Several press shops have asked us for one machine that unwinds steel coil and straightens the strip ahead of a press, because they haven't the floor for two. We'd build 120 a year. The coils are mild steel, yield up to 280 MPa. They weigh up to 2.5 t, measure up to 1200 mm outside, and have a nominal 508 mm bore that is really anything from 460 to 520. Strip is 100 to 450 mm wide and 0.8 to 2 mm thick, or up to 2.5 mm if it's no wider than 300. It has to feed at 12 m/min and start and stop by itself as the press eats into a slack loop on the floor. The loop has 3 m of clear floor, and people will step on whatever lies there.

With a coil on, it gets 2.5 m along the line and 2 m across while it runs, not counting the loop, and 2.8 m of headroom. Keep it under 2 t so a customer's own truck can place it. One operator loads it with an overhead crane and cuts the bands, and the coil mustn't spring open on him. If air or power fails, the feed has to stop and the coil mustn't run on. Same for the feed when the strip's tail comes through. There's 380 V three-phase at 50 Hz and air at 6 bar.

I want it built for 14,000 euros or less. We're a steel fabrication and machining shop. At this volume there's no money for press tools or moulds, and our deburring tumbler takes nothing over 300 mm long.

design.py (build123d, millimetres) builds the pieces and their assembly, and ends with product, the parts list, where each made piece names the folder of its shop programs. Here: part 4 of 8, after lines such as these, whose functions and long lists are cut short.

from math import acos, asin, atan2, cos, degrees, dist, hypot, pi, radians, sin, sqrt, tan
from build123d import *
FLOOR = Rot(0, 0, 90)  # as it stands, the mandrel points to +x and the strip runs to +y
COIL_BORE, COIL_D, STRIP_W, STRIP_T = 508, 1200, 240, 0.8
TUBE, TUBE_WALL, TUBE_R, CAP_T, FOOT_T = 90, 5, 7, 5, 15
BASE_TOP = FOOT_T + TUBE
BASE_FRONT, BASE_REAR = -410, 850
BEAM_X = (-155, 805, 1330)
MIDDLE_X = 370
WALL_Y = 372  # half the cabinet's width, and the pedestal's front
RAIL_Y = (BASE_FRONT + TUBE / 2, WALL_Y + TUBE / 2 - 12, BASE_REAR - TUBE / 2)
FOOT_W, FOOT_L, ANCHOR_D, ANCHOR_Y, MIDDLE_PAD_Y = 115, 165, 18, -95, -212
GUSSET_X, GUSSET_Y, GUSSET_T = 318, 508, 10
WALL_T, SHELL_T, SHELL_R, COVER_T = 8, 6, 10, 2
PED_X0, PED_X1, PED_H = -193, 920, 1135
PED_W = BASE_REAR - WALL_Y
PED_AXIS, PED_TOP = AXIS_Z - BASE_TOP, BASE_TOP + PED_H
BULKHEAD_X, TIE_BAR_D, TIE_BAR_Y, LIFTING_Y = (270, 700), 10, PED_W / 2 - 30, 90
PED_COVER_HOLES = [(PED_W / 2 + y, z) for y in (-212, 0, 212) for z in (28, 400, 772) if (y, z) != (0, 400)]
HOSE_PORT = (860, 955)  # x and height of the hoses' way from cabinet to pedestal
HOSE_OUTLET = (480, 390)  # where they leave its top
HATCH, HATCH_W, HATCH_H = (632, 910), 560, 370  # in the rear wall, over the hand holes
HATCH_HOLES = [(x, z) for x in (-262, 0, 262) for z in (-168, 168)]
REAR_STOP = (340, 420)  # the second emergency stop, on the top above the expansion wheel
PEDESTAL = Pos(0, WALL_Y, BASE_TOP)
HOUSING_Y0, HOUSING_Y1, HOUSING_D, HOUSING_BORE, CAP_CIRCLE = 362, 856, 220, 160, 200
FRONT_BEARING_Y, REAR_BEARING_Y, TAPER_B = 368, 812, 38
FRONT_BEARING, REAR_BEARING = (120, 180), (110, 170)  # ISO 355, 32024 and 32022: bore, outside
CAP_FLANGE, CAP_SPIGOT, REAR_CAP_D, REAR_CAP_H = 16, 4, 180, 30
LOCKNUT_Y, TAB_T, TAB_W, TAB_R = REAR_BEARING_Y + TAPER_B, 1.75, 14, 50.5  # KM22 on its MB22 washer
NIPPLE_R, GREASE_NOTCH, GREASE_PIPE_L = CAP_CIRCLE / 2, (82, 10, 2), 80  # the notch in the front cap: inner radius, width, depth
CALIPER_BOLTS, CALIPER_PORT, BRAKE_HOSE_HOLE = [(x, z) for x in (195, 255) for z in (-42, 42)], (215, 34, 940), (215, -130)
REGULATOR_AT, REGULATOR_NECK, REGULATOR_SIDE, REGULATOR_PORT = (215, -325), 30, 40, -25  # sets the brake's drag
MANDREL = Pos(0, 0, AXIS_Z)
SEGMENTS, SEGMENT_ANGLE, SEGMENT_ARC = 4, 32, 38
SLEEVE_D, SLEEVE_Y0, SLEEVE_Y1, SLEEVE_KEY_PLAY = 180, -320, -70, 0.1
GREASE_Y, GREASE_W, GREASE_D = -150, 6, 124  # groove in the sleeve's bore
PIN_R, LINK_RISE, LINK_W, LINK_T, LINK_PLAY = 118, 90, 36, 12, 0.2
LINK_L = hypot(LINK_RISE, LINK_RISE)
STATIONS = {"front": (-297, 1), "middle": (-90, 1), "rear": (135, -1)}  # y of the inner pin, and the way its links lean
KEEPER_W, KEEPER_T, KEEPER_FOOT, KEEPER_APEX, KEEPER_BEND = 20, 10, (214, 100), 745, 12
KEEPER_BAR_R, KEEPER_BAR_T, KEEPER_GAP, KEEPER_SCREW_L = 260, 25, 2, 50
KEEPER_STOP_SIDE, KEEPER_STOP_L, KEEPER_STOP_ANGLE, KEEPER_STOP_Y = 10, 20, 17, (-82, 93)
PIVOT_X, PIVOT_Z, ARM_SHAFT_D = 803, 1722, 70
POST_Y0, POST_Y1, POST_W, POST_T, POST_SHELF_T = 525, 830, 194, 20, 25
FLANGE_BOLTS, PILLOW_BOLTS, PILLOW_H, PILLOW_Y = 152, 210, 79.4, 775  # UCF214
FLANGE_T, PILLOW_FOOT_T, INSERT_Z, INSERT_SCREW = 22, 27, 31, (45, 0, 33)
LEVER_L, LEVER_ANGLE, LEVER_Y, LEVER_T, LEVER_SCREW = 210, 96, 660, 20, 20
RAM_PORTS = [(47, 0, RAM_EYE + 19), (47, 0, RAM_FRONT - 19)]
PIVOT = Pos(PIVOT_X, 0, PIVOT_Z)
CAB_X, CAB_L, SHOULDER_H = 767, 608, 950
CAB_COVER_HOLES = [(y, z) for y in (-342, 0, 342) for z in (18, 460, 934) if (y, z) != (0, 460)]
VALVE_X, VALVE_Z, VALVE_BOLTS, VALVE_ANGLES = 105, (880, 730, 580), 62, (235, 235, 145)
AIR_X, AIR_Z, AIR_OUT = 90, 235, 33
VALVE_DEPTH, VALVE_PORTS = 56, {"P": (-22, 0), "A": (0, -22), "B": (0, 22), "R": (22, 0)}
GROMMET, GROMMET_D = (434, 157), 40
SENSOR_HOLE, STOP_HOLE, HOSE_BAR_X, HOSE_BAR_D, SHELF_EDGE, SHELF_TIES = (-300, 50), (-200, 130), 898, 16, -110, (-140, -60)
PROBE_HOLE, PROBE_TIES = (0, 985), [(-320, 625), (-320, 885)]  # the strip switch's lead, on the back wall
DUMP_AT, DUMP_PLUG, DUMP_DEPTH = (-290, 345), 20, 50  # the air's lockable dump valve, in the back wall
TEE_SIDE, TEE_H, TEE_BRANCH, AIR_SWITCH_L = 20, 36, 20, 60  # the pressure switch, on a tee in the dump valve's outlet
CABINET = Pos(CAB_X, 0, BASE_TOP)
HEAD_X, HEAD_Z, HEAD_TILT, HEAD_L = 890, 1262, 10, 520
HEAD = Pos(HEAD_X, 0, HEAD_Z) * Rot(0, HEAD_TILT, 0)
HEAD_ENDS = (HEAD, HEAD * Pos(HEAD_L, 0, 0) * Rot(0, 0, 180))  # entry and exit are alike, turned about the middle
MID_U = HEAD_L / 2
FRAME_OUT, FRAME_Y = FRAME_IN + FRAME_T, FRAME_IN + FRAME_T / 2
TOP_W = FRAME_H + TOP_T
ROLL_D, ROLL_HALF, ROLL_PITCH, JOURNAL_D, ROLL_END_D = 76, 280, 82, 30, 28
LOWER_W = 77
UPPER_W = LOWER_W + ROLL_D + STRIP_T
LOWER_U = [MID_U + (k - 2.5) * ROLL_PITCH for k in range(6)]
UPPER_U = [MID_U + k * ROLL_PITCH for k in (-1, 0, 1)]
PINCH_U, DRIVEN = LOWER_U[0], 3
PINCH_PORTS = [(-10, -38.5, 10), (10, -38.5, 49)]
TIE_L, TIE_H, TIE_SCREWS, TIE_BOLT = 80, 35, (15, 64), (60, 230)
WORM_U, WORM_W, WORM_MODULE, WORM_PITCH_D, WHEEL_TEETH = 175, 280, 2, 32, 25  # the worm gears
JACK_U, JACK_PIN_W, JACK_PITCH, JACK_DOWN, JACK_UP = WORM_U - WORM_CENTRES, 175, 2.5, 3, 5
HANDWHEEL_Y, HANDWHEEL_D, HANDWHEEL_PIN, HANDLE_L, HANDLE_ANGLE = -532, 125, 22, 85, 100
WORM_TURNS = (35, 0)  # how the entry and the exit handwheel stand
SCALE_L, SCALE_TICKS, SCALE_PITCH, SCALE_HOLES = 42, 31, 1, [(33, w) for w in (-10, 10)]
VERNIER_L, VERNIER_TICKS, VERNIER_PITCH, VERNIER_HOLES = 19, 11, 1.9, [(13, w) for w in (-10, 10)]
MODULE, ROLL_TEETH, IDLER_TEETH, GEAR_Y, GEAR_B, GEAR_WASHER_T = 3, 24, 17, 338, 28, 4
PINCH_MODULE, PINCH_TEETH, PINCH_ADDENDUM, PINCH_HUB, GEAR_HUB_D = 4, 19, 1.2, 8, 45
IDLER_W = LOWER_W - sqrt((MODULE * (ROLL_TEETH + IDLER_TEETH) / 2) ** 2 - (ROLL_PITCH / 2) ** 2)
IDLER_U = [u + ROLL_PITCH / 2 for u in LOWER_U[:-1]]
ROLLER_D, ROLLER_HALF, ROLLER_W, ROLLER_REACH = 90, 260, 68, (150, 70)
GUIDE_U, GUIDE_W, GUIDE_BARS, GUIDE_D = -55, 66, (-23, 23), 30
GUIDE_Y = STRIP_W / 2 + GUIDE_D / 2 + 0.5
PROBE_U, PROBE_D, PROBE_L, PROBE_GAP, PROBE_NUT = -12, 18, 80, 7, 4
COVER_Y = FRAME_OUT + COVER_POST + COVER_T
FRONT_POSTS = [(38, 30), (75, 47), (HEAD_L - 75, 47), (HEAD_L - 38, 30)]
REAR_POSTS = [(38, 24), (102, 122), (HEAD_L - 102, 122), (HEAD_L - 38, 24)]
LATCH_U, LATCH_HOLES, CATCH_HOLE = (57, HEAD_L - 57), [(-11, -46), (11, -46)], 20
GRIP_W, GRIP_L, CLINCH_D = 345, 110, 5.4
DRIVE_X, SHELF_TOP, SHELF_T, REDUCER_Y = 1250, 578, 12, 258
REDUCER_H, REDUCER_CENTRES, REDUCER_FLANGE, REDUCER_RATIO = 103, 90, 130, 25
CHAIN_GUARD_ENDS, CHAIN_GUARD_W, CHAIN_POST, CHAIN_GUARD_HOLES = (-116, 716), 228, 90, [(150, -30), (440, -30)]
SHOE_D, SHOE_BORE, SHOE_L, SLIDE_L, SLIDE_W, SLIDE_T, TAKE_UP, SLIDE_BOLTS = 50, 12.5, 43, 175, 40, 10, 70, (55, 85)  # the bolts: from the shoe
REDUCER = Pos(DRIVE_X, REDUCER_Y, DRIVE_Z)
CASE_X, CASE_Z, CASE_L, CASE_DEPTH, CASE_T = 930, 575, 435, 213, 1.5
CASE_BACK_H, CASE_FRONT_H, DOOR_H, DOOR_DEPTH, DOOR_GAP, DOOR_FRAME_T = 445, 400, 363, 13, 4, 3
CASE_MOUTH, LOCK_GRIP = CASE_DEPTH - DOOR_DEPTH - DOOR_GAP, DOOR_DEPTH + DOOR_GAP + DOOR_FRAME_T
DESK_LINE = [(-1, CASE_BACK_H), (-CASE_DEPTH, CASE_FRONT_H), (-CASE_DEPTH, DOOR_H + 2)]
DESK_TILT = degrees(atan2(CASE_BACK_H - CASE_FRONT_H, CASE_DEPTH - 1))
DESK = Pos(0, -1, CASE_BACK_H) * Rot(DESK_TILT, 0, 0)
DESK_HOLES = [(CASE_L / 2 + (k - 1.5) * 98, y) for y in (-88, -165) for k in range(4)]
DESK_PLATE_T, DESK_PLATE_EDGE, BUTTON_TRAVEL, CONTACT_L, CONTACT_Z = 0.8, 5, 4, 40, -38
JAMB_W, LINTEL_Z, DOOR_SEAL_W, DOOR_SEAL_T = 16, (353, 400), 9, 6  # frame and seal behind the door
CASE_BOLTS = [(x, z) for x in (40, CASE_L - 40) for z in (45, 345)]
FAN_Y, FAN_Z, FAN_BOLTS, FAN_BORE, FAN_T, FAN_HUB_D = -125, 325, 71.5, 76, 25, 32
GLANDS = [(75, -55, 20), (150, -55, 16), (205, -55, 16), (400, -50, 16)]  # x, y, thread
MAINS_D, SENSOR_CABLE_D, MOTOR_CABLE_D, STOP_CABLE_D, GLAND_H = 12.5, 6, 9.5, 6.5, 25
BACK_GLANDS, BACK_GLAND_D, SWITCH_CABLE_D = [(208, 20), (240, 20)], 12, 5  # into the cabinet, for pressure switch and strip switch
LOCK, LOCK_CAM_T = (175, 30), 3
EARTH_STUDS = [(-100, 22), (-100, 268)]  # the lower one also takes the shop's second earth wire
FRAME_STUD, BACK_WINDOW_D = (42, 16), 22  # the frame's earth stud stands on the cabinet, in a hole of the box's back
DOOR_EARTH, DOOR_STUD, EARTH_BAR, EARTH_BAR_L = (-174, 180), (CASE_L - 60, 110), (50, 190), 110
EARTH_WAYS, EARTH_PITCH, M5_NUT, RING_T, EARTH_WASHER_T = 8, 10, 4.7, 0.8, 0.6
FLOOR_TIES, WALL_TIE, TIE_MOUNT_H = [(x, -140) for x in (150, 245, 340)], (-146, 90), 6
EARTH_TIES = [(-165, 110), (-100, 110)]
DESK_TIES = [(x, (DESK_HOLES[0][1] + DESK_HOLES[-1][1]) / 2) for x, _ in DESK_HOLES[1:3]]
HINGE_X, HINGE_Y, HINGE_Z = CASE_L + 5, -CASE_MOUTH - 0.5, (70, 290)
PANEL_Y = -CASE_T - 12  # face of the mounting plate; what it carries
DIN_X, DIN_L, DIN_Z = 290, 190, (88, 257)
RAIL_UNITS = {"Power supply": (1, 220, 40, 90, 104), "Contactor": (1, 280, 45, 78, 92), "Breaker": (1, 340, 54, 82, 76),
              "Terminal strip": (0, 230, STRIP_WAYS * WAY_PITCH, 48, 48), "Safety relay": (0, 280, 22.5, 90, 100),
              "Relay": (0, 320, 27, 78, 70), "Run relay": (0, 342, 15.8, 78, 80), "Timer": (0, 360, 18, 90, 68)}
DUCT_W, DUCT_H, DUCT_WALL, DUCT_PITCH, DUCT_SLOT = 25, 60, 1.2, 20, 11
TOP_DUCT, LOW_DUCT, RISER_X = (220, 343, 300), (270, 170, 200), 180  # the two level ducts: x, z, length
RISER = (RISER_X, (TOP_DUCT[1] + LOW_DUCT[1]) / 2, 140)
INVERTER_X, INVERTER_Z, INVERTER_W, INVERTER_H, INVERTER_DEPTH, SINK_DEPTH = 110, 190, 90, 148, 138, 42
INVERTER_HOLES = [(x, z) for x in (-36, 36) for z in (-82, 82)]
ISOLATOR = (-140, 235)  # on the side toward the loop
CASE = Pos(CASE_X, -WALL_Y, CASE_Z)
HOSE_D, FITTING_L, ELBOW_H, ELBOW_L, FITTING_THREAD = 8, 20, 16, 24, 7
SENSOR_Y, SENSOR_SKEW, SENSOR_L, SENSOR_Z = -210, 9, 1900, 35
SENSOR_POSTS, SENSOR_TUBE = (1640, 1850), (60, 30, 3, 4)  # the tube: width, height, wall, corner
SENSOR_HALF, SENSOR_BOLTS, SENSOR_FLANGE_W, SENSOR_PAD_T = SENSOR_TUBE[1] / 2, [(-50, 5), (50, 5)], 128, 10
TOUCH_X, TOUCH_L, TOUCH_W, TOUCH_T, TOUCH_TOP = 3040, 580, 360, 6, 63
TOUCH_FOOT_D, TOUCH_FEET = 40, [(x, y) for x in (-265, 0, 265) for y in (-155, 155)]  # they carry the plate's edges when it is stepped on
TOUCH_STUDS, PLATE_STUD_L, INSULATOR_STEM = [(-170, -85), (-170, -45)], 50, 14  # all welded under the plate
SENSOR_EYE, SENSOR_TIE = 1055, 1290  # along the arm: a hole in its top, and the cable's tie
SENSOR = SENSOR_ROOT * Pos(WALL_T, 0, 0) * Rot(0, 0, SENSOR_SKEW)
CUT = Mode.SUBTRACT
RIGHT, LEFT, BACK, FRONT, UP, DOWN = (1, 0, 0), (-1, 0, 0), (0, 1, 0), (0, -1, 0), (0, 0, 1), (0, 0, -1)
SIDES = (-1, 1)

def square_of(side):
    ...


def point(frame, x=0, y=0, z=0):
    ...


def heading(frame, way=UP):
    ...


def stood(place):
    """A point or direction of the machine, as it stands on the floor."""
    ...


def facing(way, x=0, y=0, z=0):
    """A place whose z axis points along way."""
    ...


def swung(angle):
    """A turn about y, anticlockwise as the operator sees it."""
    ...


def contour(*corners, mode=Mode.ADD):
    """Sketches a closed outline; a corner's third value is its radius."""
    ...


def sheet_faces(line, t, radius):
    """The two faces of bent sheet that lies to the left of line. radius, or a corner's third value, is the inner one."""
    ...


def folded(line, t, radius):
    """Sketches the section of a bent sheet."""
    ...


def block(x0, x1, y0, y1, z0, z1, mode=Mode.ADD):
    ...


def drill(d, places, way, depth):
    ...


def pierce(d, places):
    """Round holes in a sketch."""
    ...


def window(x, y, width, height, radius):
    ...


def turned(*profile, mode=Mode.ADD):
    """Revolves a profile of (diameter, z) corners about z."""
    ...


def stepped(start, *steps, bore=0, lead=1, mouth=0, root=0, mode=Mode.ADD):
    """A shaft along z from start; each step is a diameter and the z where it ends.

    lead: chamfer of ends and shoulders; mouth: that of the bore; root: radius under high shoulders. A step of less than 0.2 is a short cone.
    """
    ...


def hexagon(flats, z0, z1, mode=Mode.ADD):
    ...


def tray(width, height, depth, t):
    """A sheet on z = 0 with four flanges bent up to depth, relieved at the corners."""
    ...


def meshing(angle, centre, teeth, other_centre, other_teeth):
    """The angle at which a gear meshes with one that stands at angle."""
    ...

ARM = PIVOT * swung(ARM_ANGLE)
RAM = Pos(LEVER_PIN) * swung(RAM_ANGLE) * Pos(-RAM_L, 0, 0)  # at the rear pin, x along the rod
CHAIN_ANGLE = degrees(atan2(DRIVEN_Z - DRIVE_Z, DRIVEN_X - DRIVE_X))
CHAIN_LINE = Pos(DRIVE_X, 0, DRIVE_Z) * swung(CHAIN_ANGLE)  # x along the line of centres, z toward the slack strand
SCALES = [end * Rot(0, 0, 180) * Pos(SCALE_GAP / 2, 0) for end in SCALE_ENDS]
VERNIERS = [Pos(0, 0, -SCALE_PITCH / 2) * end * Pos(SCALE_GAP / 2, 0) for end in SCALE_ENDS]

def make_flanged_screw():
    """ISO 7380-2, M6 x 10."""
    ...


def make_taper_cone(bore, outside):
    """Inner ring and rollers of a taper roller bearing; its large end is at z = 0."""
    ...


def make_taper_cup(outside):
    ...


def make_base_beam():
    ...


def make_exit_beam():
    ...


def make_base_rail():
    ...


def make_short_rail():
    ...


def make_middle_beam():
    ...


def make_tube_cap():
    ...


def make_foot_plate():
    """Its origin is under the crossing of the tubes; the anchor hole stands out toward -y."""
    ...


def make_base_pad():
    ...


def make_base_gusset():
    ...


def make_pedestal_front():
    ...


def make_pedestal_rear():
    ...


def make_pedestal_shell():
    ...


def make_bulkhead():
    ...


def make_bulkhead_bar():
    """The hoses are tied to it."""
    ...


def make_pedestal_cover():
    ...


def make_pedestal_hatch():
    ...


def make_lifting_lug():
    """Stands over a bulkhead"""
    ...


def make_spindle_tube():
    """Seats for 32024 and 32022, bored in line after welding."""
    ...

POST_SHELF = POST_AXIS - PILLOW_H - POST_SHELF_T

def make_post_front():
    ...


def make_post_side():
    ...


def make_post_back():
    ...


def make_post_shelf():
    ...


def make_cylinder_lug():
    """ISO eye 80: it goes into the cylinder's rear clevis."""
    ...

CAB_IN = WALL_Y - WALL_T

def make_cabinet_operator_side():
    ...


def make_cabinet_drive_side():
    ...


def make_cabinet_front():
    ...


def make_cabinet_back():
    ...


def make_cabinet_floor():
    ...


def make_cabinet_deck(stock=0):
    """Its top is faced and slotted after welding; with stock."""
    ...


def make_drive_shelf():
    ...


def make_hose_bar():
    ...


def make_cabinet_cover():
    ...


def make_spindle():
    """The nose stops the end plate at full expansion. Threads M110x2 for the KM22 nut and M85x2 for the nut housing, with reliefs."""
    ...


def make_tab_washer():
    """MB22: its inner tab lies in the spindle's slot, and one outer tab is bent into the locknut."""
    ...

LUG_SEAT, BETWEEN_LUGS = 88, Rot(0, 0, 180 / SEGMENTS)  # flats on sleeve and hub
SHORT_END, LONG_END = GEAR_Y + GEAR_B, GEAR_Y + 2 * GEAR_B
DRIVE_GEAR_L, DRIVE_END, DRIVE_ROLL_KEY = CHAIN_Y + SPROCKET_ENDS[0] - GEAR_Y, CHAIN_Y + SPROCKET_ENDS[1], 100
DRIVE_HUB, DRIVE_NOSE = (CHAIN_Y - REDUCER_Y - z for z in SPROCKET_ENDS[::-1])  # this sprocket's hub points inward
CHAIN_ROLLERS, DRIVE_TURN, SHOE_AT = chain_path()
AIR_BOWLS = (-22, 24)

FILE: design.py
# ==== Control box


def make_control_box():
    under = sheet_faces(DESK_LINE, CASE_T, CASE_T)[1]
    with BuildPart() as shell:
        with BuildSketch():
            folded([(CASE_L, -CASE_DEPTH), (CASE_L, 0), (0, 0), (0, -CASE_DEPTH)], CASE_T, CASE_T)
        extrude(amount=CASE_BACK_H)
        with BuildSketch(Plane.YZ):
            ridge = under[0][1] + (-4 - under[0][0]) * tan(radians(DESK_TILT))
            contour((0, 0), (0, ridge), (-4, ridge), *under[1:], (-CASE_MOUTH, under[-1][1]), (-CASE_MOUTH, 0))
        extrude(amount=CASE_L, mode=Mode.INTERSECT)
        drill(9, [(x, 0, z) for x, z in CASE_BOLTS], FRONT, CASE_T)
        drill(BACK_GLAND_D + 0.5, [(x, 0, z) for x, z in BACK_GLANDS], FRONT, CASE_T)
        drill(BACK_WINDOW_D, [(FRAME_STUD[0], 0, FRAME_STUD[1])], FRONT, CASE_T)
        drill(FAN_BORE, [(0, FAN_Y, FAN_Z)], RIGHT, CASE_T)
        drill(4.5, [(0, FAN_Y + y, FAN_Z + z) for y, z in square_of(FAN_BOLTS)], RIGHT, CASE_T)
        drill(5.5, [(0, y, z) for y, z in EARTH_STUDS], RIGHT, CASE_T)
        with BuildSketch(Plane.YZ.offset(CASE_L)):  # isolator and air outlet
            with Locations(ISOLATOR):
                Circle(11.25)
            with Locations(DOOR_EARTH):
                Circle(2.75)
            with Locations((-77, 110)), GridLocations(0, 10, 1, 16):
                SlotOverall(106, 5)
        extrude(amount=-CASE_T, mode=CUT)
    return shell.part


def make_control_desk():
    with BuildPart() as desk:
        with BuildSketch(Plane.YZ):
            folded(DESK_LINE, CASE_T, CASE_T)
        extrude(amount=CASE_L)
        with Locations(DESK):
            drill(22.5, [(x, y, 0) for x, y in DESK_HOLES], DOWN, CASE_T)  # for 22 mm devices
    return desk.part


def make_desk_plate():
    """Polished; the devices' bezels clamp it to the desk."""
    length = dist(*DESK_LINE[:2])
    with BuildPart() as plate:
        with BuildSketch():
            with Locations((CASE_L / 2, -length / 2)):
                RectangleRounded(CASE_L - 2 * DESK_PLATE_EDGE, length - 2 * DESK_PLATE_EDGE, 3)
            pierce(22.5, DESK_HOLES)
        extrude(amount=DESK_PLATE_T)
    return plate.part


def make_gland_plate():
    """The box's bottom."""
    with BuildPart() as plate:
        block(CASE_T, CASE_L - CASE_T, DOOR_FRAME_T - CASE_MOUTH, -CASE_T, 0, CASE_T)
        chamfer(plate.edges().filter_by(Axis.Z).group_by(Axis.Y)[-1], 2)
        for x, y, d in GLANDS:
            drill(d + 0.5, [(x, y, 0)], UP, CASE_T)
    return plate.part


def make_door_frame():
    """Welded flush into the box's mouth. It carries the seal, and the lock's cam catches behind its sill."""
    under, top = LINTEL_Z
    with BuildPart() as frame:
        with BuildSketch():
            contour((CASE_T, 0), (CASE_L - CASE_T, 0), (CASE_L - CASE_T, top), (CASE_T, top))
            window(CASE_L / 2, (under + JAMB_W) / 2, CASE_L - 2 * JAMB_W, under - JAMB_W, 6)
        extrude(amount=DOOR_FRAME_T)
    return frame.part


def make_door_seal():
    """Foam tape; the door's rim sinks a third of the way into it."""
    with BuildPart() as seal:
        with BuildSketch():
            Rectangle(CASE_L, DOOR_H)
            Rectangle(CASE_L - 2 * DOOR_SEAL_W, DOOR_H - 2 * DOOR_SEAL_W, mode=CUT)
        extrude(amount=DOOR_SEAL_T)
    return seal.part


def make_box_door():
    """Its y points down."""
    with BuildPart() as door:
        tray(CASE_L, DOOR_H, DOOR_DEPTH, CASE_T)
        drill(12.2, [(LOCK[0] - CASE_L / 2, DOOR_H / 2 - LOCK[1], 0)], UP, CASE_T)
    return door.part


def make_hinge_pin():
    """Fixed half of a weld-on hinge."""
    with BuildPart() as half:
        stepped(-30, (9.6, 0), (5, 22), lead=0.5)
        block(-5, -1, 1, 10, -30, -0.5)
    return half.part


def make_hinge_socket():
    with BuildPart() as half:
        stepped(0, (9.6, 30), lead=0.5)
        block(-5, -1, -10, -1, 0.5, 30)
        drill(5.1, [(0, 0, 0)], UP, 24)
    return half.part


def make_door_lock():
    """The door's outer face is z = 0."""
    with BuildPart() as lock:
        stepped(0.1 - LOCK_GRIP, (12, 0), (15, 2), bore=8.1, lead=0)
    return lock.part


def make_lock_barrel():
    with BuildPart() as barrel:
        stepped(-LOCK_GRIP, (8, 2), (11, 4), lead=0)
        block(-2.8, 2.8, -2.8, 2.8, 0.1 - LOCK_GRIP - LOCK_CAM_T, 0)
        block(-4, 4, -0.7, 0.7, 2.5, 4, CUT)
        drill(4, [(0, 0, 0.1 - LOCK_GRIP - LOCK_CAM_T)], UP, 10)
    return barrel.part


def make_lock_cam():
    """The ramps on the tongue's edges draw the door onto its seal."""
    with BuildPart() as cam:
        with BuildSketch():
            with Locations((7, 0)):
                RectangleRounded(30, 14, 5)
            Rectangle(5.6, 5.6, mode=CUT)
        extrude(amount=LOCK_CAM_T)
        with BuildSketch(Plane.YZ.offset(7)):
            contour((2, LOCK_CAM_T), (7, 0.6), (7, LOCK_CAM_T))
            mirror(about=Plane.YZ)
        extrude(amount=15, mode=CUT)
    return cam.part


DIN_SCREWS = [(DIN_X + s * (DIN_L / 2 - 8), z) for z in DIN_Z for s in SIDES]
INVERTER_SCREWS = [(INVERTER_X + x, INVERTER_Z + z) for x, z in INVERTER_HOLES]
DUCTS = [(Pos(x, z) * Rot(0, 0, angle), length) for (x, z, length), angle in ((TOP_DUCT, 0), (LOW_DUCT, 0), (RISER, 90))]
DUCT_SCREWS = [point(place, s * (length / 2 - DUCT_PITCH))[:2] for place, length in DUCTS for s in SIDES]
EARTH_BAR_HOLES = [(0, s * (EARTH_BAR_L / 2 - 6)) for s in SIDES]


def make_mounting_plate():
    with BuildPart() as plate:
        with BuildSketch():
            with Locations((CASE_L / 2, 195)):
                RectangleRounded(385, 328, 4)
            pierce(9, CASE_BOLTS)
            pierce(4, DIN_SCREWS + INVERTER_SCREWS + DUCT_SCREWS)
            with Locations(EARTH_BAR):
                pierce(4, EARTH_BAR_HOLES)
        extrude(amount=2)
    return plate.part


def make_weld_stud(d, length):
    """ISO 13918 PT."""
    with BuildPart() as stud:
        stepped(0, (d + 1.5, 1), (d, length), lead=0)
    return stud.part


def make_tie_mount():
    """The tie passes under its bridge, along y."""
    with BuildPart() as mount:
        with BuildSketch():
            RectangleRounded(20, 20, 2)
        extrude(amount=2)
        block(-5, 5, -3, 3, 2, TIE_MOUNT_H)
        block(-3, 3, -3, 3, 2, TIE_MOUNT_H - 1.5, CUT)
    return mount.part


def make_earth_bar():
    """Each earth wire has a way of its own; its screws bond the mounting plate."""
    with BuildPart() as bar:
        block(-5, 5, -EARTH_BAR_L / 2, EARTH_BAR_L / 2, 0, 4)
        block(-5, 5, 12 - EARTH_BAR_L / 2, EARTH_BAR_L / 2 - 12, 4, 14)
        drill(4.5, [(x, y, 0) for x, y in EARTH_BAR_HOLES], UP, 4)
    return bar.part


def make_duct(lie, gaps=()):
    """Slotted, with a bead along the fingers' tips for the lid. lie: its x, z and length."""
    (middle, _, length), half = lie, DUCT_W / 2
    side = [(half, 0), (half, DUCT_H - 2), (half + 0.5, DUCT_H - 2), (half, DUCT_H), (half - DUCT_WALL, DUCT_H), (half - DUCT_WALL, DUCT_WALL)]
    with BuildPart() as duct:
        with BuildSketch(Plane.YZ):
            contour(*side, *[(-y, z) for y, z in side[::-1]])
        extrude(amount=length / 2, both=True)
        with Locations((0, 0, DUCT_H / 2 + 10)), GridLocations(DUCT_PITCH, 0, length // DUCT_PITCH, 1):
            Box(DUCT_SLOT, 2 * DUCT_W, DUCT_H, mode=CUT)
        for x, wall in gaps:
            block(x - middle - DUCT_PITCH, x - middle + DUCT_PITCH, 0, wall * DUCT_W, 10, DUCT_H, CUT)
        drill(4.5, [(s * (length / 2 - DUCT_PITCH), 0, 0) for s in SIDES], UP, DUCT_WALL)
    return duct.part


def make_duct_lid(length):
    half = DUCT_W / 2
    side = [(half + 0.6, 0), (half + 0.6, -2.1), (half, -2.1), (half + 0.6, -4), (half + 1.6, -4), (half + 1.6, DUCT_WALL)]
    with BuildPart() as lid:
        with BuildSketch(Plane.YZ):
            contour(*side, *[(-y, z) for y, z in side[::-1]])
        extrude(amount=length / 2, both=True)
    return lid.part


def make_din_rail():
    with BuildPart() as rail:
        with BuildSketch(Plane.YZ):
            folded([(-17.5, 6.5), (-13.5, 6.5), (-13.5, 0), (13.5, 0), (13.5, 6.5), (17.5, 6.5)], 1, 0.5)
        extrude(amount=DIN_L / 2, both=True)
        drill(4.5, [(s * (DIN_L / 2 - 8), 0, 0) for s in SIDES], UP, 1)
    return rail.part

def make_din_device(name):
    """A unit clipped on the rail, with terminal shoulders above and below."""
    width, height, depth = RAIL_UNITS[name][2:]
    with BuildPart() as device:
        block(-width / 2, width / 2, -height / 2, height / 2, 4, 0.7 * depth)
        block(-width / 2, width / 2, -0.28 * height, 0.28 * height, 4, depth)
        block(-width / 2, width / 2, -17.5, 17.5, 6.5, 7.5, CUT)
        block(-width / 2, width / 2, -17, 17, 4, 7.5, CUT)
    return device.part


def make_toothed_washer():
    """DIN 6797 A: its teeth bite through the paint. It is drawn pressed flat."""
    with BuildPart() as washer:
        with BuildSketch():
            Circle(5)
            pierce(5.3, [(0, 0)])
            with PolarLocations(5, 8):
                Rectangle(2.4, 1.6, mode=CUT)
        extrude(amount=EARTH_WASHER_T)
    return washer.part


def make_inverter():
    """Housing and keypad, on the heat sink."""
    with BuildPart() as inverter:
        with BuildSketch(Plane.XY.offset(SINK_DEPTH)):
            RectangleRounded(INVERTER_W, INVERTER_H, 2)
        extrude(amount=INVERTER_DEPTH - SINK_DEPTH)
        with Locations((0, 0, 90)), GridLocations(INVERTER_W, 10, 2, 9):
            Box(4, 3, 50, mode=CUT)
        with Locations((0, 0, INVERTER_DEPTH)):
            block(-30, 30, 0, 62, 0, 7)
            block(-22, 22, 40, 56, 6, 7, CUT)
            with Locations((0, 19, 7)), GridLocations(17, 15, 3, 2):
                Box(11, 9, 2)
    return inverter.part


def make_inverter_heat_sink():
    with BuildPart() as sink:
        block(-INVERTER_W / 2, INVERTER_W / 2, -90, 90, 0, 4)
        block(-INVERTER_W / 2, INVERTER_W / 2, -INVERTER_H / 2, INVERTER_H / 2, 4, SINK_DEPTH)
        with Locations((0, 0, SINK_DEPTH / 2)), GridLocations(5, 0, 17, 1):
            Box(3.8, INVERTER_H, SINK_DEPTH - 8, mode=CUT)
        drill(4.5, [(x, y, 0) for x, y in INVERTER_HOLES], UP, 4)
    return sink.part


def make_fan():
    """It draws air in at z = 0; four struts at the far side carry the stator."""
    with BuildPart() as fan:
        with BuildSketch():
            RectangleRounded(80, 80, 4)
            pierce(FAN_BORE, [(0, 0)])
            pierce(4.5, square_of(FAN_BOLTS))
        extrude(amount=FAN_T)
        with Locations((0, 0, FAN_T - 1.5)), PolarLocations(27, 4, 45):
            Box(26, 5, 3)
        stepped(4, (FAN_HUB_D - 4.1, FAN_T - 3), (FAN_HUB_D, FAN_T), lead=0)
    return fan.part


def make_fan_rotor():
    with BuildPart() as rotor:
        stepped(2, (FAN_HUB_D, FAN_T - 3.5))
        with Locations((0, 0, 12)), PolarLocations(25, 7):
            Box(22, 20, 1.2, rotation=(45, 0, 0))
        drill(FAN_HUB_D - 4, [(0, 0, 3.9)], UP, FAN_T)
    return rotor.part


def make_fan_guard():
    with BuildPart() as guard:
        with BuildSketch():
            for d in (74, 58, 42, 26):
                Circle(d / 2 + 0.8)
                Circle(d / 2 - 0.8, mode=CUT)
            with PolarLocations(30.5, 4, 45):
                Rectangle(36, 1.6)
            with Locations(*square_of(FAN_BOLTS)):
                Circle(4.2)
            pierce(4.5, square_of(FAN_BOLTS))
        extrude(amount=1.5)
    return guard.part


def make_panel_device(*head, depth=45):
    """22 mm device with an M22x1 barrel; head is its profile above the panel."""
    with BuildPart() as device:
        turned((0, -depth), (20, -depth), (20, -14), (22, -14), (22, 0), (30, 0), *head)
    return device.part


def make_button_body(travel=0.1):
    """The bezel and barrel in which a cap, mushroom or knob moves."""
    with BuildPart() as body:
        add(make_panel_device((30, 10, 2), (0, 10)))
        stepped(-24 - travel, (14.1, -20), (10.1, 6 - travel), (23.1, 10), lead=0, mode=CUT)
    return body.part


def button_stem(*head):
    turned((0, -24), (14, -24), (14, -20), (10, -20), (10, 6), *head)


def make_button_cap():
    with BuildPart() as cap:
        button_stem((23, 6), (23, 14, 1), (0, 14))
    return cap.part


def make_contact_block():
    """Clips onto a device's barrel; its terminals look to +x."""
    with BuildPart() as contacts:
        block(-CONTACT_L / 2, CONTACT_L / 2, -15, 15, -48, -22)
        drill(20, [(0, 0, -22)], DOWN, 23)
    return contacts.part


def make_start_lens():
    with BuildPart() as lens:
        button_stem((23, 6), (23, 15), (28, 15), (27, 24, 5), (0, 24))
    return lens.part


def make_stop_mushroom():
    with BuildPart() as mushroom:
        button_stem((23, 6), (23, 15), (30, 15), (30, 23, 5), (0, 23))
    return mushroom.part


def make_blanking_plug():
    return make_panel_device((29, 3, 1), (0, 3), depth=16)


def make_selector_knob():
    with BuildPart() as knob:
        button_stem((23, 6), (23, 18), (0, 18))
        block(-4, 4, -15, 15, 18, 34)
    return knob.part


def make_isolator():
    with BuildPart() as switch:
        add(make_panel_device((62, 0), (62, 5.9), (0, 5.9), depth=60))
        stepped(-24.1, (14.1, -20), (10.1, 6), lead=0, mode=CUT)
    return switch.part


def make_isolator_handle():
    """With a hole for a padlock."""
    with BuildPart() as handle:
        button_stem((46, 6), (44, 16), (0, 16))
        block(-6, 6, -26, 26, 16, 34)
        drill(7, [(-6, 17, 25)], RIGHT, 12)
    return handle.part


def make_isolator_block():
    """The contacts, on the end of the isolator's barrel."""
    with BuildPart() as contacts:
        block(-24, 24, -30, 30, -66, -20)
        drill(20, [(0, 0, -20)], DOWN, 40)
    return contacts.part


def make_cable_gland(d, cable):
    with BuildPart() as gland:
        hexagon(d + 3, 0, 3.5)
        turned((0, -8), (d, -8), (d, 0), (d - 0.8, 0), (d - 0.8, 5.5), (d + 5.2, 5.5), (d + 5.2, 19), (d - 0.8, GLAND_H), (0, GLAND_H))
        drill(cable, [(0, 0, -8)], UP, GLAND_H + 8)
    return gland.part


# ==== Loop sensor


def make_sensor_pad():
    """Welded to the exit beam and tapped M8"""
    with BuildPart() as pad:
        with BuildSketch():
            with Locations((0, SENSOR_BOLTS[0][1])):
                RectangleRounded(SENSOR_FLANGE_W, 34, 4)
            pierce(8, SENSOR_BOLTS)
        extrude(amount=SENSOR_PAD_T)
    return pad.part


def make_sensor_flange():
    with BuildPart() as flange:
        with BuildSketch():
            with Locations((0, SENSOR_BOLTS[0][1])):
                RectangleRounded(SENSOR_FLANGE_W, 48, 4)
            pierce(9, SENSOR_BOLTS)
        extrude(amount=WALL_T)
    return flange.part


def make_sensor_arm():
    width, height, wall, corner = SENSOR_TUBE
    with BuildPart() as arm:
        with BuildSketch(Plane.YZ.offset(-10)):
            RectangleRounded(width, height, corner)
            RectangleRounded(width - 2 * wall, height - 2 * wall, corner - wall, mode=CUT)
        extrude(amount=SENSOR_L + 10)
        split(bisect_by=Plane.YZ.rotated((0, 0, -SENSOR_SKEW)))
        drill(INSULATOR_STEM + 1, [(x, 0, height / 2) for x in SENSOR_POSTS], DOWN, height)
        drill(12, [(SENSOR_EYE, 0, height / 2)], DOWN, wall)
    return arm.part


def make_sensor_foot():
    with BuildPart() as foot:
        block(-20, 20, -130, 130, 0, SENSOR_Z - SENSOR_HALF)
    return foot.part


def make_insulator():
    """Its stem keeps the plate's stud off the arm."""
    with BuildPart() as bush:
        stepped(1 - SENSOR_HALF, (INSULATOR_STEM, SENSOR_HALF), (50, TOUCH_TOP - TOUCH_T - SENSOR_Z), bore=8, lead=0)
    return bush.part


def make_touch_plate_foot():
    """Screwed onto a stud under the plate, it stands on the floor."""
    with BuildPart() as foot:
        stepped(0, (TOUCH_FOOT_D, TOUCH_TOP - TOUCH_T))
        drill(7, [(0, 0, 0)], UP, 1.2)  # round the stud's collar
        drill(5, [(0, 0, 0)], UP, 18)
    return foot.part


def make_touch_plate():
    """Nothing stands on the face that the strip lands on."""
    with BuildPart() as plate:
        with BuildSketch():
            RectangleRounded(TOUCH_L, TOUCH_W, 10)
        extrude(amount=TOUCH_T)
    return plate.part


# ==== Where the pieces sit

PLACES = {}


def copies(name, piece, *places):
    PLACES[name] = list(places)
    return [FLOOR * place * piece for place in places]


def backward(y=0, x=0, z=0):
    return facing(BACK, x, y, z)


def forward(y=0, x=0, z=0):
    return facing(FRONT, x, y, z)


def outward(y, x=0, z=0):
    """A pair of places at -y and +y, facing away from the strip."""
    return [forward(-y, x, z), backward(y, x, z)]


def on_each(frames, *places):
    return [frame * place for frame in frames for place in places]


def spread(frame, spots, z=0):
    return [frame * Pos(x, y, z) for x, y in spots]


FLIP = Rot(180, 0, 0)
TUBE_Z, BASE_MID = FOOT_T + TUBE / 2, (BASE_FRONT + BASE_REAR) / 2
PED_END = PEDESTAL * facing(RIGHT, PED_X0 - COVER_T)
CAB_END = CABINET * facing(RIGHT, -COVER_T)
PED_HATCH = PEDESTAL * backward(PED_W, *HATCH)
POST = Pos(PIVOT_X, 0, PED_TOP)
FRONT_CAP, REAR_CAP = MANDREL * forward(HOUSING_Y0), MANDREL * backward(HOUSING_Y1)
RAYS = [MANDREL * swung(SEGMENT_ANGLE + k * 360 / SEGMENTS) for k in range(SEGMENTS)]
SPINDLE = RAYS[0] * backward()
GREASE_PIPE = REAR_CAP * facing(LEFT, -HOUSING_D / 2, 0, CAP_FLANGE / 2)
SPINDLE_NIPPLES = [FRONT_CAP * Pos(-NIPPLE_R, 0, CAP_FLANGE), GREASE_PIPE * Pos(0, 0, GREASE_PIPE_L), SPINDLE * BETWEEN_LUGS * facing(RIGHT, SLEEVE_D / 2, 0, GREASE_Y)]
END_PLATE = RAYS[0] * forward(SLEEVE_Y0)
LINKS = on_each(RAYS, *[Pos(PIN_R, y) * Rot(0, 0, 45 * lean) for y, lean in STATIONS.values()])
LINK_PINS = on_each(LINKS, Pos(0, 0), Pos(LINK_L, 0))
KEEPERS = on_each(RAYS[1::2], *[Pos(0, s * ((STRIP_W + KEEPER_W) / 2 + KEEPER_GAP)) * Rot(90 - 90 * s, 0, 0) for s in SIDES])
KEEPER_STOPS = on_each(RAYS[1::2], *[swung(KEEPER_STOP_ANGLE) * Pos(0, y - s * KEEPER_STOP_L / 2) for s, y in zip(SIDES, KEEPER_STOP_Y)])
LEVER = PIVOT * swung(LEVER_ANGLE)
ARM_SHAFT = ARM * backward()
FLANGE_UNIT, PILLOW_UNIT = PIVOT * forward(POST_Y0), PIVOT * forward(PILLOW_Y)
INSERTS = [ARM * forward(POST_Y0 - INSERT_Z), ARM * backward(PILLOW_Y)]
CYLINDER = RAM * facing(RIGHT)

ROLLS = ["Pinch roll-1", "Lower work roll-1", "Lower work roll-2", "Drive roll-1", "Lower work roll-3", "Pinch roll-2",
         "Pinch roll-3", "Pinch roll-4", "Upper work roll-1", "Upper work roll-2", "Upper work roll-3"]
SHORT_ROLLS, LOWER_ROLLS, UPPER_ROLLS, PINCH_ROLLS = (1, 2, 4), (1, 2, 3, 4), (8, 9, 10), (0, 5, 6, 7)
TRAIN = sorted([((u, LOWER_W), ROLL_TEETH) for u in LOWER_U] + [((u, IDLER_W), IDLER_TEETH) for u in IDLER_U])


def train_angle(k):
    """How the k-th gear of the train stands when the drive roll's sprocket sits in the chain."""
    if k == 2 * DRIVEN:
        return CHAIN_ANGLE + HEAD_TILT
    driver = k + 1 if k < 2 * DRIVEN else k - 1
    return meshing(train_angle(driver), *TRAIN[driver], *TRAIN[k])


GEAR_AXES = [HEAD * Pos(u, 0, w) * swung(train_angle(k)) for k, ((u, w), _) in enumerate(TRAIN)]
ROLL_AXES = [
    *GEAR_AXES[::2],
    *[HEAD * Pos(LOWER_U[k], 0, UPPER_W) * swung(meshing(train_angle(2 * k), (0, LOWER_W), PINCH_TEETH, (0, UPPER_W), PINCH_TEETH)) for k in (0, 5)],
    *[HEAD * Pos(u, 0, UPPER_W) for u in UPPER_U],
]
LOWER_AXES, UPPER_AXES, PINCH_AXES = ([ROLL_AXES[k] for k in group] for group in (LOWER_ROLLS, UPPER_ROLLS, PINCH_ROLLS))
ROLL_ENDS = [axis * backward(SHORT_END if k in SHORT_ROLLS else DRIVE_END if k == DRIVEN else LONG_END) for k, axis in enumerate(ROLL_AXES[:8])]
PINCH_CYLINDERS, TOWERS = (spread(end, [(PINCH_U, s * FRAME_Y) for s in way], TOP_W) for end, way in zip(HEAD_ENDS, (SIDES, SIDES[::-1])))
JACKS = [end * Pos(JACK_U, s * FRAME_Y) for end, way in zip(HEAD_ENDS, (SIDES, SIDES[::-1])) for s in way]
JACK_WHEELS = on_each(JACKS, Pos(0, 0, WORM_W))
WORM_AXES = [HEAD * Pos(u, 0, WORM_W) * swung(a) for u, a in ((WORM_U, 180 + WORM_TURNS[0]), (HEAD_L - WORM_U, WORM_TURNS[1]))]
SENSE = (1, -1)  # the entry and exit worms lie on opposite sides of their wheels
WORM_WHEELS = [jack * Rot(0, 0, SENSE[k // 2] * WORM_TURNS[k // 2] / WHEEL_TEETH) for k, jack in enumerate(JACK_WHEELS)]
HANDWHEELS = on_each(WORM_AXES, swung(HANDLE_ANGLE + 180) * forward(HANDWHEEL_Y))
SCALE_SEATS = [seat for plates, holes in ((SCALES, SCALE_HOLES), (VERNIERS, VERNIER_HOLES)) for plate in plates for seat in spread(HEAD * plate, holes)]
ROLLERS = [HEAD * Pos(u, 0, ROLLER_W) for u in (-ROLLER_REACH[0], HEAD_L + ROLLER_REACH[1])]
GUIDE_AXES = [HEAD * Pos(GUIDE_U + u, 0, GUIDE_W) for u in GUIDE_BARS]
GUIDES = [HEAD * Pos(GUIDE_U, s * GUIDE_Y, GUIDE_W) * Rot(0, 0, 90 - 90 * s) for s in SIDES]
PROBE_PLATE, PROBE = on_each(HEAD_ENDS[1:], Pos(0, 0, TIE_H), Pos(PROBE_U, 0, LOWER_W + ROLL_D / 2 - PROBE_GAP))
FRONT_FACE = HEAD * forward(-COVER_Y)
HOOD_FACES = on_each(HEAD_ENDS, forward(-COVER_Y))
LATCHES = on_each(HOOD_FACES, *[Pos(u, TOP_W) for u in LATCH_U])
LATCH_SCREWS = on_each(LATCHES, *[Pos(*p) for p in (*LATCH_HOLES, (0, CATCH_HOLE))])
GRIPS = on_each(HOOD_FACES, Pos(MID_U, GRIP_W))
COVER_POSTS = [HEAD * forward(-FRAME_OUT, *p) for p in FRONT_POSTS] + [HEAD * backward(FRAME_OUT, *p) for p in REAR_POSTS]
DRIVE_SHAFT = REDUCER * swung(CHAIN_ANGLE + DRIVE_TURN) * backward()
DRIVE_SHAFT_ENDS = [DRIVE_SHAFT * Pos(0, 0, -70.5) * FLIP, DRIVE_SHAFT * Pos(0, 0, DRIVE_NOSE)]
MOTOR = REDUCER * facing(RIGHT, -REDUCER_FLANGE, 0, REDUCER_CENTRES)
CHAIN_POSTS = [CHAIN_LINE * backward(WALL_Y, *p) for p in CHAIN_GUARD_HOLES]
SHOE = CHAIN_LINE * backward(WALL_Y + SLIDE_T, *SHOE_AT)
VALVES = [CABINET * forward(-CAB_IN, VALVE_X, z) * Rot(0, 0, 180) for z in VALVE_Z]
ROTORS = [valve * Rot(0, 0, angle - 180) for valve, angle in zip(VALVES, VALVE_ANGLES)]
AIR_UNIT = CABINET * Pos(AIR_X, -WALL_Y - AIR_OUT, AIR_Z)
AIR_PORTS = [AIR_UNIT * facing(LEFT, AIR_BOWLS[0] - 21) * Rot(0, 0, 130), AIR_UNIT * facing(RIGHT, AIR_BOWLS[1] + 21) * Rot(0, 0, -90)]
PORTS = {letter: on_each(VALVES, facing(DOWN, x, y, -VALVE_DEPTH) * Rot(0, 0, -90)) for letter, (x, y) in VALVE_PORTS.items()}
PINCH_FITTINGS = on_each(PINCH_CYLINDERS, *[facing(FRONT, *port) * Rot(0, 0, 90) for port in PINCH_PORTS])
REGULATOR = MANDREL * backward(BASE_REAR - WALL_T, *REGULATOR_AT)
REGULATOR_OUT, REGULATOR_IN = on_each([REGULATOR], *outward(REGULATOR_SIDE / 2, 0, REGULATOR_PORT))
DUMP_VALVE = CABINET * facing(RIGHT, CAB_L - SHELL_T, *DUMP_AT)
DUMP_IN, DUMP_OUT = on_each([DUMP_VALVE], *outward(REGULATOR_SIDE / 2, 0, REGULATOR_PORT))
AIR_SWITCH = DUMP_OUT * Rot(0, 0, 90) * facing(RIGHT, TEE_BRANCH, 0, TEE_H / 2)
RAM_FITTINGS = [CYLINDER * facing(RIGHT, *port) * Rot(0, 0, a) for port, a in zip(RAM_PORTS, (110, 230))]
WALL_GROMMETS = [CABINET * forward(-CAB_IN, *GROMMET), PEDESTAL * forward(0, *HOSE_PORT), MANDREL * forward(BASE_REAR, *BRAKE_HOSE_HOLE)]
SHELL_GROMMETS = [PEDESTAL * Pos(*HOSE_OUTLET, PED_H - SHELL_T), CABINET * facing(RIGHT, CAB_L - SHELL_T, *SENSOR_HOLE),
                  *[PEDESTAL * facing(LEFT, x + SHELL_T, PED_W / 2, HOSE_PORT[1]) for x in BULKHEAD_X],
                  *[CABINET * facing(RIGHT, CAB_L - SHELL_T, *hole) for hole in (STOP_HOLE, PROBE_HOLE)]]
DEVICES = spread(CASE * DESK, DESK_HOLES, DESK_PLATE_T)
# The switches by their jobs, each turned so that its terminals look to the middle of the desk
SWITCHES = {name: DEVICES[k] * Rot(0, 0, 180 * (k % 4 > 1)) for name, k in (("reset", 0), ("inch", 2), ("back", 6), ("start", 1), ("mode", 3), ("stop", 4))}
STOPS = [SWITCHES["stop"], PEDESTAL * Pos(*REAR_STOP, PED_H) * Rot(0, 0, -90)]
BUTTONS = [SWITCHES[name] for name in ("reset", "inch", "back")]
PANEL = CASE * forward(PANEL_Y)
FAN_SIDE = CASE * facing(LEFT, 0, FAN_Y, FAN_Z)
FAN = FAN_SIDE * facing(DOWN, z=-CASE_T)
EARTHS = [*[CASE * facing(LEFT, 0, y, z) for y, z in EARTH_STUDS], CASE * facing(RIGHT, CASE_L, *DOOR_EARTH)]
DOOR_BOND = CASE * backward(CASE_T - CASE_DEPTH, *DOOR_STUD) * Rot(0, 0, 90)
FRAME_BOND = CASE * forward(0, *FRAME_STUD) * Rot(0, 0, 90)
GLAND_SEATS = [CASE * facing(DOWN, x, y) for x, y, _ in GLANDS]
BACK_SEATS = [CASE * backward(0, *spot) for spot in BACK_GLANDS]
MAIN_SWITCH = CASE * facing(RIGHT, CASE_L, *ISOLATOR)
DOOR_LOCK = CASE * forward(-CASE_DEPTH, *LOCK) * Rot(0, 0, -90)
HINGES = [CASE * Pos(HINGE_X, HINGE_Y, z) for z in HINGE_Z]
TOUCH_PLATE = Pos(TOUCH_X, 0, TOUCH_TOP - TOUCH_T)
PLATE_POSTS = [SENSOR * Pos(x, 0) for x in SENSOR_POSTS]
TOUCH_TERMINALS = on_each(spread(TOUCH_PLATE, TOUCH_STUDS), FLIP)
TOUCH_FOOT_SEATS = on_each(spread(TOUCH_PLATE, TOUCH_FEET), FLIP)
EARTH_FEET = [*on_each(EARTHS, facing(DOWN, z=-CASE_T)), *on_each([DOOR_BOND, FRAME_BOND], Pos(0, 0, 1))]
EARTH_SEATS = on_each(EARTH_FEET, Pos(0, 0, EARTH_WASHER_T))
BOX_TIES = [*spread(CASE, FLOOR_TIES, CASE_T), CASE * facing(LEFT, CASE_L - CASE_T, *WALL_TIE) * Rot(0, 0, 90), *on_each(spread(CASE * DESK, DESK_TIES, -CASE_T), FLIP),
            *[CASE * facing(RIGHT, CASE_T, *spot) * Rot(0, 0, 90) for spot in EARTH_TIES]]
OVER_RING = Pos(0, 0, M5_NUT + RING_T)


def on_rail(name):
    row, x = RAIL_UNITS[name][:2]
    return PANEL * Pos(x, DIN_Z[row])


# ==== Words for the product


def every(*names):
    """Copies: a piece's name stands for all of them."""
    return [copy for name in names for copy in ([f"{name}-{k + 1}" for k in range(len(PLACES[name]))] if name in PLACES else [name])]


def share(k, count, *names):
    """The k-th of count equal shares of each piece's copies."""
    return [copy for name in names for copy in every(name)[k * len(PLACES[name]) // count:(k + 1) * len(PLACES[name]) // count]]


def place_of(copy):
    name, _, number = copy.rpartition("-")
    return PLACES[name][int(number) - 1]


def put(way, travel, *names):
    return {"put": every(*names), "from": stood(way), "travel": travel}


def led(moves, *names):
    """Brought in round corners; the moves lead from its place outward."""
    return {"put": every(*names), "path": [stood(move) for move in moves]}


def first(name):
    return {"put": every(name)}


def axial(travel, *names, sense=UP):
    """Steps that bring each piece in turn along its own axis."""
    steps = []
    for name in names:
        ways = {}
        for copy in every(name) if isinstance(name, str) else name:
            ways.setdefault(tuple(round(c, 6) for c in heading(place_of(copy), sense)), []).append(copy)
        steps += [put(way, travel, *alike) for way, alike in ways.items()]
    return steps


def unit(name, way, travel, *steps):
    """Built aside, then fitted."""
    return [{"group": name, "steps": list(steps)}, put(way, travel, "@" + name)]


def made(material, finish, *names, **more):
    return {name: {"folder": name.lower().replace(" ", "_"), "material": material, "finish": finish, **more} for name in names}


def bought(what, *names, **more):
    return {name: {"bought": what, **more} for name in names}


def thread(d, pitch, start, way, length, male=False):
    return {"male": male, "d": d, "pitch": pitch, "from": start, "to": tuple(Vector(start) + Vector(way) * length)}


def on_axis(d, pitch, start, end, male=False):
    return thread(d, pitch, (0, 0, start), UP, end - start, male)


def joined(how, one, *others):
    return [[copy, one, how] for copy in every(*others)]


def paired(how, these, those):
    """Joins each of these to its share of those."""
    return [[copy, those[k * len(those) // len(these)], how] for k, copy in enumerate(these)]


def joint(kind, name, on, frame, axis=BACK, **more):
    return {"name": name, "type": kind, "on": on, "moves": name, "at": stood(frame.position), "axis": stood(axis), **more}


def pinned(at, axis, *between, **more):
    return {"between": between, "at": stood(at), "axis": stood(axis), **more}


def couple(follows, drive, ratio, *between, **more):
    return {"follows": follows, "drive": drive, "ratio": ratio, "between": between, **more}


def stop(name, at, *between):
    return {"joint": name, "at": at, "between": between}


def terminal(on, place, by="ferrule", **more):
    """Wires leave along the place's z; the pins stand along its x."""
    return {"on": on, "by": by, "at": stood(place.position), "out": stood(heading(place)), "row": stood(heading(place, RIGHT)), **more}


def mouth(fitting, outlet=None):
    """A hose's end in a straight fitting, or in the outlet that points this way."""
    return terminal(fitting, place_of(fitting) * (facing(outlet, outlet[0] * ELBOW_L, outlet[1] * ELBOW_L, ELBOW_H) if outlet else Pos(0, 0, FITTING_L)), "fitting")


def open_end(way, *at):
    return {"by": "open", "at": stood(at), "out": stood(way)}


def hold(place, **by):
    return {"at": stood(place.position), "along": stood(heading(place)), **by}


def tied(mount, bundle):
    return hold(place_of(mount) * facing(RIGHT, z=TIE_MOUNT_H + bundle / 2), tie=mount)


def run(*stages, frame=Pos(0, 0)):
    """Ends and holds by name, free lengths, and the points of frame through which the fitter leads it."""
    return [stood(point(frame, *stage)) if isinstance(stage, tuple) else stage for stage in stages]


def hose(start, end, colour="blue"):
    return {"kind": f"{colour} PU hose 8x5", "d": HOSE_D, "from": start, "to": end}


def air_flow(inlet, outlet, **settings):
    """From one port of a unit to another."""
    return {"of": "air", "bar": 6, "in": stood(inlet.position), "out": stood(outlet.position), "bore": 4, **settings}


def harness(name, after, ends, *runs, **more):
    return {"name": name, "after": after, "ends": ends, "runs": runs, **more}


if __name__ == "__main__":
    assembly = Compound(children=[
        *copies("Base beam", make_base_beam(), *[Pos(x, BASE_MID, TUBE_Z) for x in BEAM_X[:2]]),  # Base beam
        *copies("Exit beam", make_exit_beam(), Pos(BEAM_X[2], BASE_MID, TUBE_Z)),  # Exit beam
        *copies("Base rail", make_base_rail(), *[Pos(sum(BEAM_X[:2]) / 2, y, TUBE_Z) * Rot(0, 0, 90) for y in RAIL_Y]),  # Base rail
        *copies("Short rail", make_short_rail(), *[Pos(sum(BEAM_X[1:]) / 2, y, TUBE_Z) * Rot(0, 0, 90) for y in RAIL_Y[1:]]),  # Short rail
        *copies("Middle beam", make_middle_beam(), Pos(MIDDLE_X, sum(RAIL_Y[:2]) / 2, TUBE_Z)),  # Middle beam
        *copies("Tube cap", make_tube_cap(), *on_each([Pos(x, BASE_MID, TUBE_Z) for x in BEAM_X], *outward(BASE_REAR - BASE_MID - CAP_T))),  # Tube cap
        *copies("Foot plate", make_foot_plate(), *[Pos(x, y) * Rot(0, 0, a) for x in BEAM_X[::2] for y, a in zip(RAIL_Y[::2], (0, 180))]),  # Foot plate
        *copies("Base pad", make_base_pad(), Pos(BEAM_X[0], RAIL_Y[1]), Pos(MIDDLE_X, MIDDLE_PAD_Y), *[Pos(BEAM_X[1], y) for y in RAIL_Y[::2]]),  # Base pad
        *copies("Base gusset", make_base_gusset(), Pos(BEAM_X[0] + TUBE / 2, RAIL_Y[1] - TUBE / 2, BASE_TOP - GUSSET_T)),  # Base gusset
        *copies("Pedestal front", make_pedestal_front(), PEDESTAL * forward(WALL_T)),  # Pedestal front
        *copies("Pedestal rear", make_pedestal_rear(), PEDESTAL * forward(PED_W)),  # Pedestal rear
        *copies("Pedestal shell", make_pedestal_shell(), PEDESTAL),  # Pedestal shell
        *copies("Bulkhead", make_bulkhead(), *[PEDESTAL * facing(RIGHT, x, PED_W / 2) for x in BULKHEAD_X]),  # Bulkhead
        *copies("Bulkhead bar", make_bulkhead_bar(), PEDESTAL * facing(RIGHT, 0, TIE_BAR_Y, HOSE_PORT[1])),  # Bulkhead bar
        *copies("Pedestal cover", make_pedestal_cover(), PED_END),  # Pedestal cover
        *copies("Pedestal hatch", make_pedestal_hatch(), PED_HATCH),  # Pedestal hatch
        *copies("Pedestal cover screw", make_flanged_screw(), *on_each(spread(PED_END, PED_COVER_HOLES), FLIP), *spread(PED_HATCH, HATCH_HOLES, COVER_T)),  # Pedestal cover screw
        *copies("Lifting lug", make_lifting_lug(), PEDESTAL * facing(RIGHT, BULKHEAD_X[0] + SHELL_T / 2, LIFTING_Y, PED_H)),  # Lifting lug
        *copies("Spindle tube", make_spindle_tube(), MANDREL * backward()),  # Spindle tube
        *copies("Post front", make_post_front(), POST * forward(POST_Y0 + POST_T)),  # Post front
        *copies("Post side", make_post_side(), *[POST * facing(RIGHT, x, POST_Y0 + POST_T) for x in (-POST_W / 2, POST_W / 2 - 10)]),  # Post side
        *copies("Post back", make_post_back(), POST * forward(POST_Y1)),  # Post back
        *copies("Post shelf", make_post_shelf(), POST * Pos(0, PILLOW_Y, POST_SHELF)),  # Post shelf
        *copies("Cylinder lug", make_cylinder_lug(), Pos(RAM.position) * forward()),  # Cylinder lug
        *copies("Cabinet operator side", make_cabinet_operator_side(), CABINET * forward(-CAB_IN)),  # Cabinet operator side
        *copies("Cabinet drive side", make_cabinet_drive_side(), CABINET * forward(WALL_Y)),  # Cabinet drive side
        *copies("Cabinet front", make_cabinet_front(), CABINET),  # Cabinet front
        *copies("Cabinet back", make_cabinet_back(), CABINET * facing(RIGHT, CAB_L - SHELL_T)),  # Cabinet back
        *copies("Cabinet floor", make_cabinet_floor(), CABINET * Pos(CAB_L / 2, 0)),  # Cabinet floor
        *copies("Cabinet deck", make_cabinet_deck(), HEAD),  # Cabinet deck
        *copies("Drive shelf", make_drive_shelf(), Pos(DRIVE_X, 0, SHELF_TOP)),  # Drive shelf
        *copies("Hose bar", make_hose_bar(), backward(0, HOSE_BAR_X, BASE_TOP + HOSE_PORT[1])),  # Hose bar
        *copies("Cabinet cover", make_cabinet_cover(), CAB_END),  # Cabinet cover

        *copies("Cabinet cover screw", make_flanged_screw(), *on_each(spread(CAB_END, CAB_COVER_HOLES), FLIP)),  # Cabinet cover screw

        *copies("Spindle", make_spindle(), SPINDLE),  # Spindle
        *copies("Front bearing cone", make_taper_cone(*FRONT_BEARING), RAYS[0] * backward(FRONT_BEARING_Y)),  # Front bearing cone
        *copies("Front bearing cup", make_taper_cup(FRONT_BEARING[1]), MANDREL * backward(FRONT_BEARING_Y)),  # Front bearing cup
        *copies("Rear bearing cone", make_taper_cone(*REAR_BEARING), RAYS[0] * forward(LOCKNUT_Y)),  # Rear bearing cone
        *copies("Rear bearing cup", make_taper_cup(REAR_BEARING[1]), MANDREL * forward(LOCKNUT_Y)),  # Rear bearing cup
        *copies("Tab washer", make_tab_washer(), SPINDLE * Pos(0, 0, LOCKNUT_Y)),  # Tab washer
